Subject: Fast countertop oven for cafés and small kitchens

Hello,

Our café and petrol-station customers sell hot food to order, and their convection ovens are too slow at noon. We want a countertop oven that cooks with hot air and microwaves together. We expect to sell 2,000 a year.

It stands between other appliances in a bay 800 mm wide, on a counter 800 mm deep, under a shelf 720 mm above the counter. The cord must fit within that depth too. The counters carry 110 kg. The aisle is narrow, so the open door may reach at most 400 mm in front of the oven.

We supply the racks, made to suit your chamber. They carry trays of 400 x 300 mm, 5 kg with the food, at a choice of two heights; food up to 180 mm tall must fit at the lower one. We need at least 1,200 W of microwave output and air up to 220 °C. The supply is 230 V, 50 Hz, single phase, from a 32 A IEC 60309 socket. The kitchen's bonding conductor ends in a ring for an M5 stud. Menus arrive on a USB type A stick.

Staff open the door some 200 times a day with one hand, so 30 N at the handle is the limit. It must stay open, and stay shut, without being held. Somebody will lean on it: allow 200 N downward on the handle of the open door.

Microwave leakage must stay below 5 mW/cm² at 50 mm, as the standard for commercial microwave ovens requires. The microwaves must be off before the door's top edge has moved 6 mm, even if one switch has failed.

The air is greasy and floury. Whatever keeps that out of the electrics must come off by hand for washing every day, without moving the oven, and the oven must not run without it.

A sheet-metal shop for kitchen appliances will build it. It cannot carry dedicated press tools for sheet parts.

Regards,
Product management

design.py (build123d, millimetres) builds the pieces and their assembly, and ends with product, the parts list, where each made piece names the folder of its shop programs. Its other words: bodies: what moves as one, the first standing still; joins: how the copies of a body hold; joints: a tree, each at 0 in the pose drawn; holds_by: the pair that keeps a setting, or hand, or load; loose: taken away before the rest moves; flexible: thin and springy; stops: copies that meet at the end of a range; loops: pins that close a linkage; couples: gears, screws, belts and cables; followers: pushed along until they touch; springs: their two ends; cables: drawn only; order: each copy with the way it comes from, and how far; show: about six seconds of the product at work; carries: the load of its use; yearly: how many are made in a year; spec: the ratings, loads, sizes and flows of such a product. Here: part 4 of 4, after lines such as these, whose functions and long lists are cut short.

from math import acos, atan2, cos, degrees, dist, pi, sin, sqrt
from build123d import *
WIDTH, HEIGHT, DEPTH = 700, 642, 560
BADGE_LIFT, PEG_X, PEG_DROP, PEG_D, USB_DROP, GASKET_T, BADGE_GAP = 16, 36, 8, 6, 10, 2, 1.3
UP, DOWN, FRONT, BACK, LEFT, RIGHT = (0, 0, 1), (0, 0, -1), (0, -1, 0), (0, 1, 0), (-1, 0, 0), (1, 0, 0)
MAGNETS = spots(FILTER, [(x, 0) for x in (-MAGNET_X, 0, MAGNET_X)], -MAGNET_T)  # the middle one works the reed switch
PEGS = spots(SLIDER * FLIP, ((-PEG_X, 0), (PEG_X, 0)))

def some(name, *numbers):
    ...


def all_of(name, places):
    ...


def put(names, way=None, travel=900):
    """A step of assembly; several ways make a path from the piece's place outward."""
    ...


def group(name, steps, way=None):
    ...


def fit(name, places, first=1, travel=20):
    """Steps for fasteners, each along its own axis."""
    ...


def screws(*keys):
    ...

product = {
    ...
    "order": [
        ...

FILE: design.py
        *group("filter", [put("Air filter-1"), put(["Filter seal-1", *all_of("Filter magnet", MAGNETS)], BACK)], [(0, -80, 0), (700, 0, 0)]),
        *group("fascia", [
            put("Fascia-1"), put(["Badge guide-1", *some("Weld stud", *range(1, 7))], BACK), put("Clinch nut-12", UP, 10), put("Reed switch-2", UP, 30),
            put("Touch screen-1, Screen glass-1", BACK), put("USB socket-1", BACK),
            put(some("Nut", *range(1, 7)), BACK), put("Standby switch-1, Switch rocker-1", FRONT), put("Screen overlay-1, Badge gasket-1", FRONT),
            put("Badge-1", FRONT), put("Badge slider-1", BACK), *fit("Badge screw", PEGS)], FRONT),
        *screws("fascia"),
        put("Reset guide-1", BACK), put("Reset spring-1", BACK),
        *group("rear", [put("Rear panel-1"), put("Motor box-1, Weld stud-14", BACK), put("Earth terminal-2", BACK), put("Nut-30", BACK),
                        put("Cable gland-1", BACK), put("Gland nut-1", FRONT)], BACK),
        *screws("rear"), put("Right panel-1", [(0, 16, 0), (100, 0, 0)]), put("Left panel-1", [(0, 16, 0), (-100, 0, 0)]),
        *screws("side rear", "side top"),
        put("Top panel-1", [(0, 15, 0), (0, 0, 60)]), *screws("top"), put("Mains plug-1", BACK)],

    "show": [{"move": {"rocker": 16}, "seconds": 0.5}, {"move": {"door": 90}, "seconds": 1.5},
             {"move": {"fan": 1440, "stirrer motor": 1000}, "seconds": 1.5, "steady": True},
             {"move": {"door": 0}, "seconds": 1.5}, {"move": {"badge": BADGE_LIFT}, "seconds": 0.5}, {"move": {"badge": 0}, "seconds": 0.5}],
    "carries": [{"on": ["Runner-2", "Runner-3"], "newtons": 60}],
    "spec": {"volts": 230, "watts": 6200, "size": [711, None, HEIGHT], "grams": 94000, "hot": {"Heating element-1": 600},
             "ambient": 70, "loads": [{"on": "Handle-1", "newtons": 200, "way": DOWN}]},  # ambient: round the relay board
}
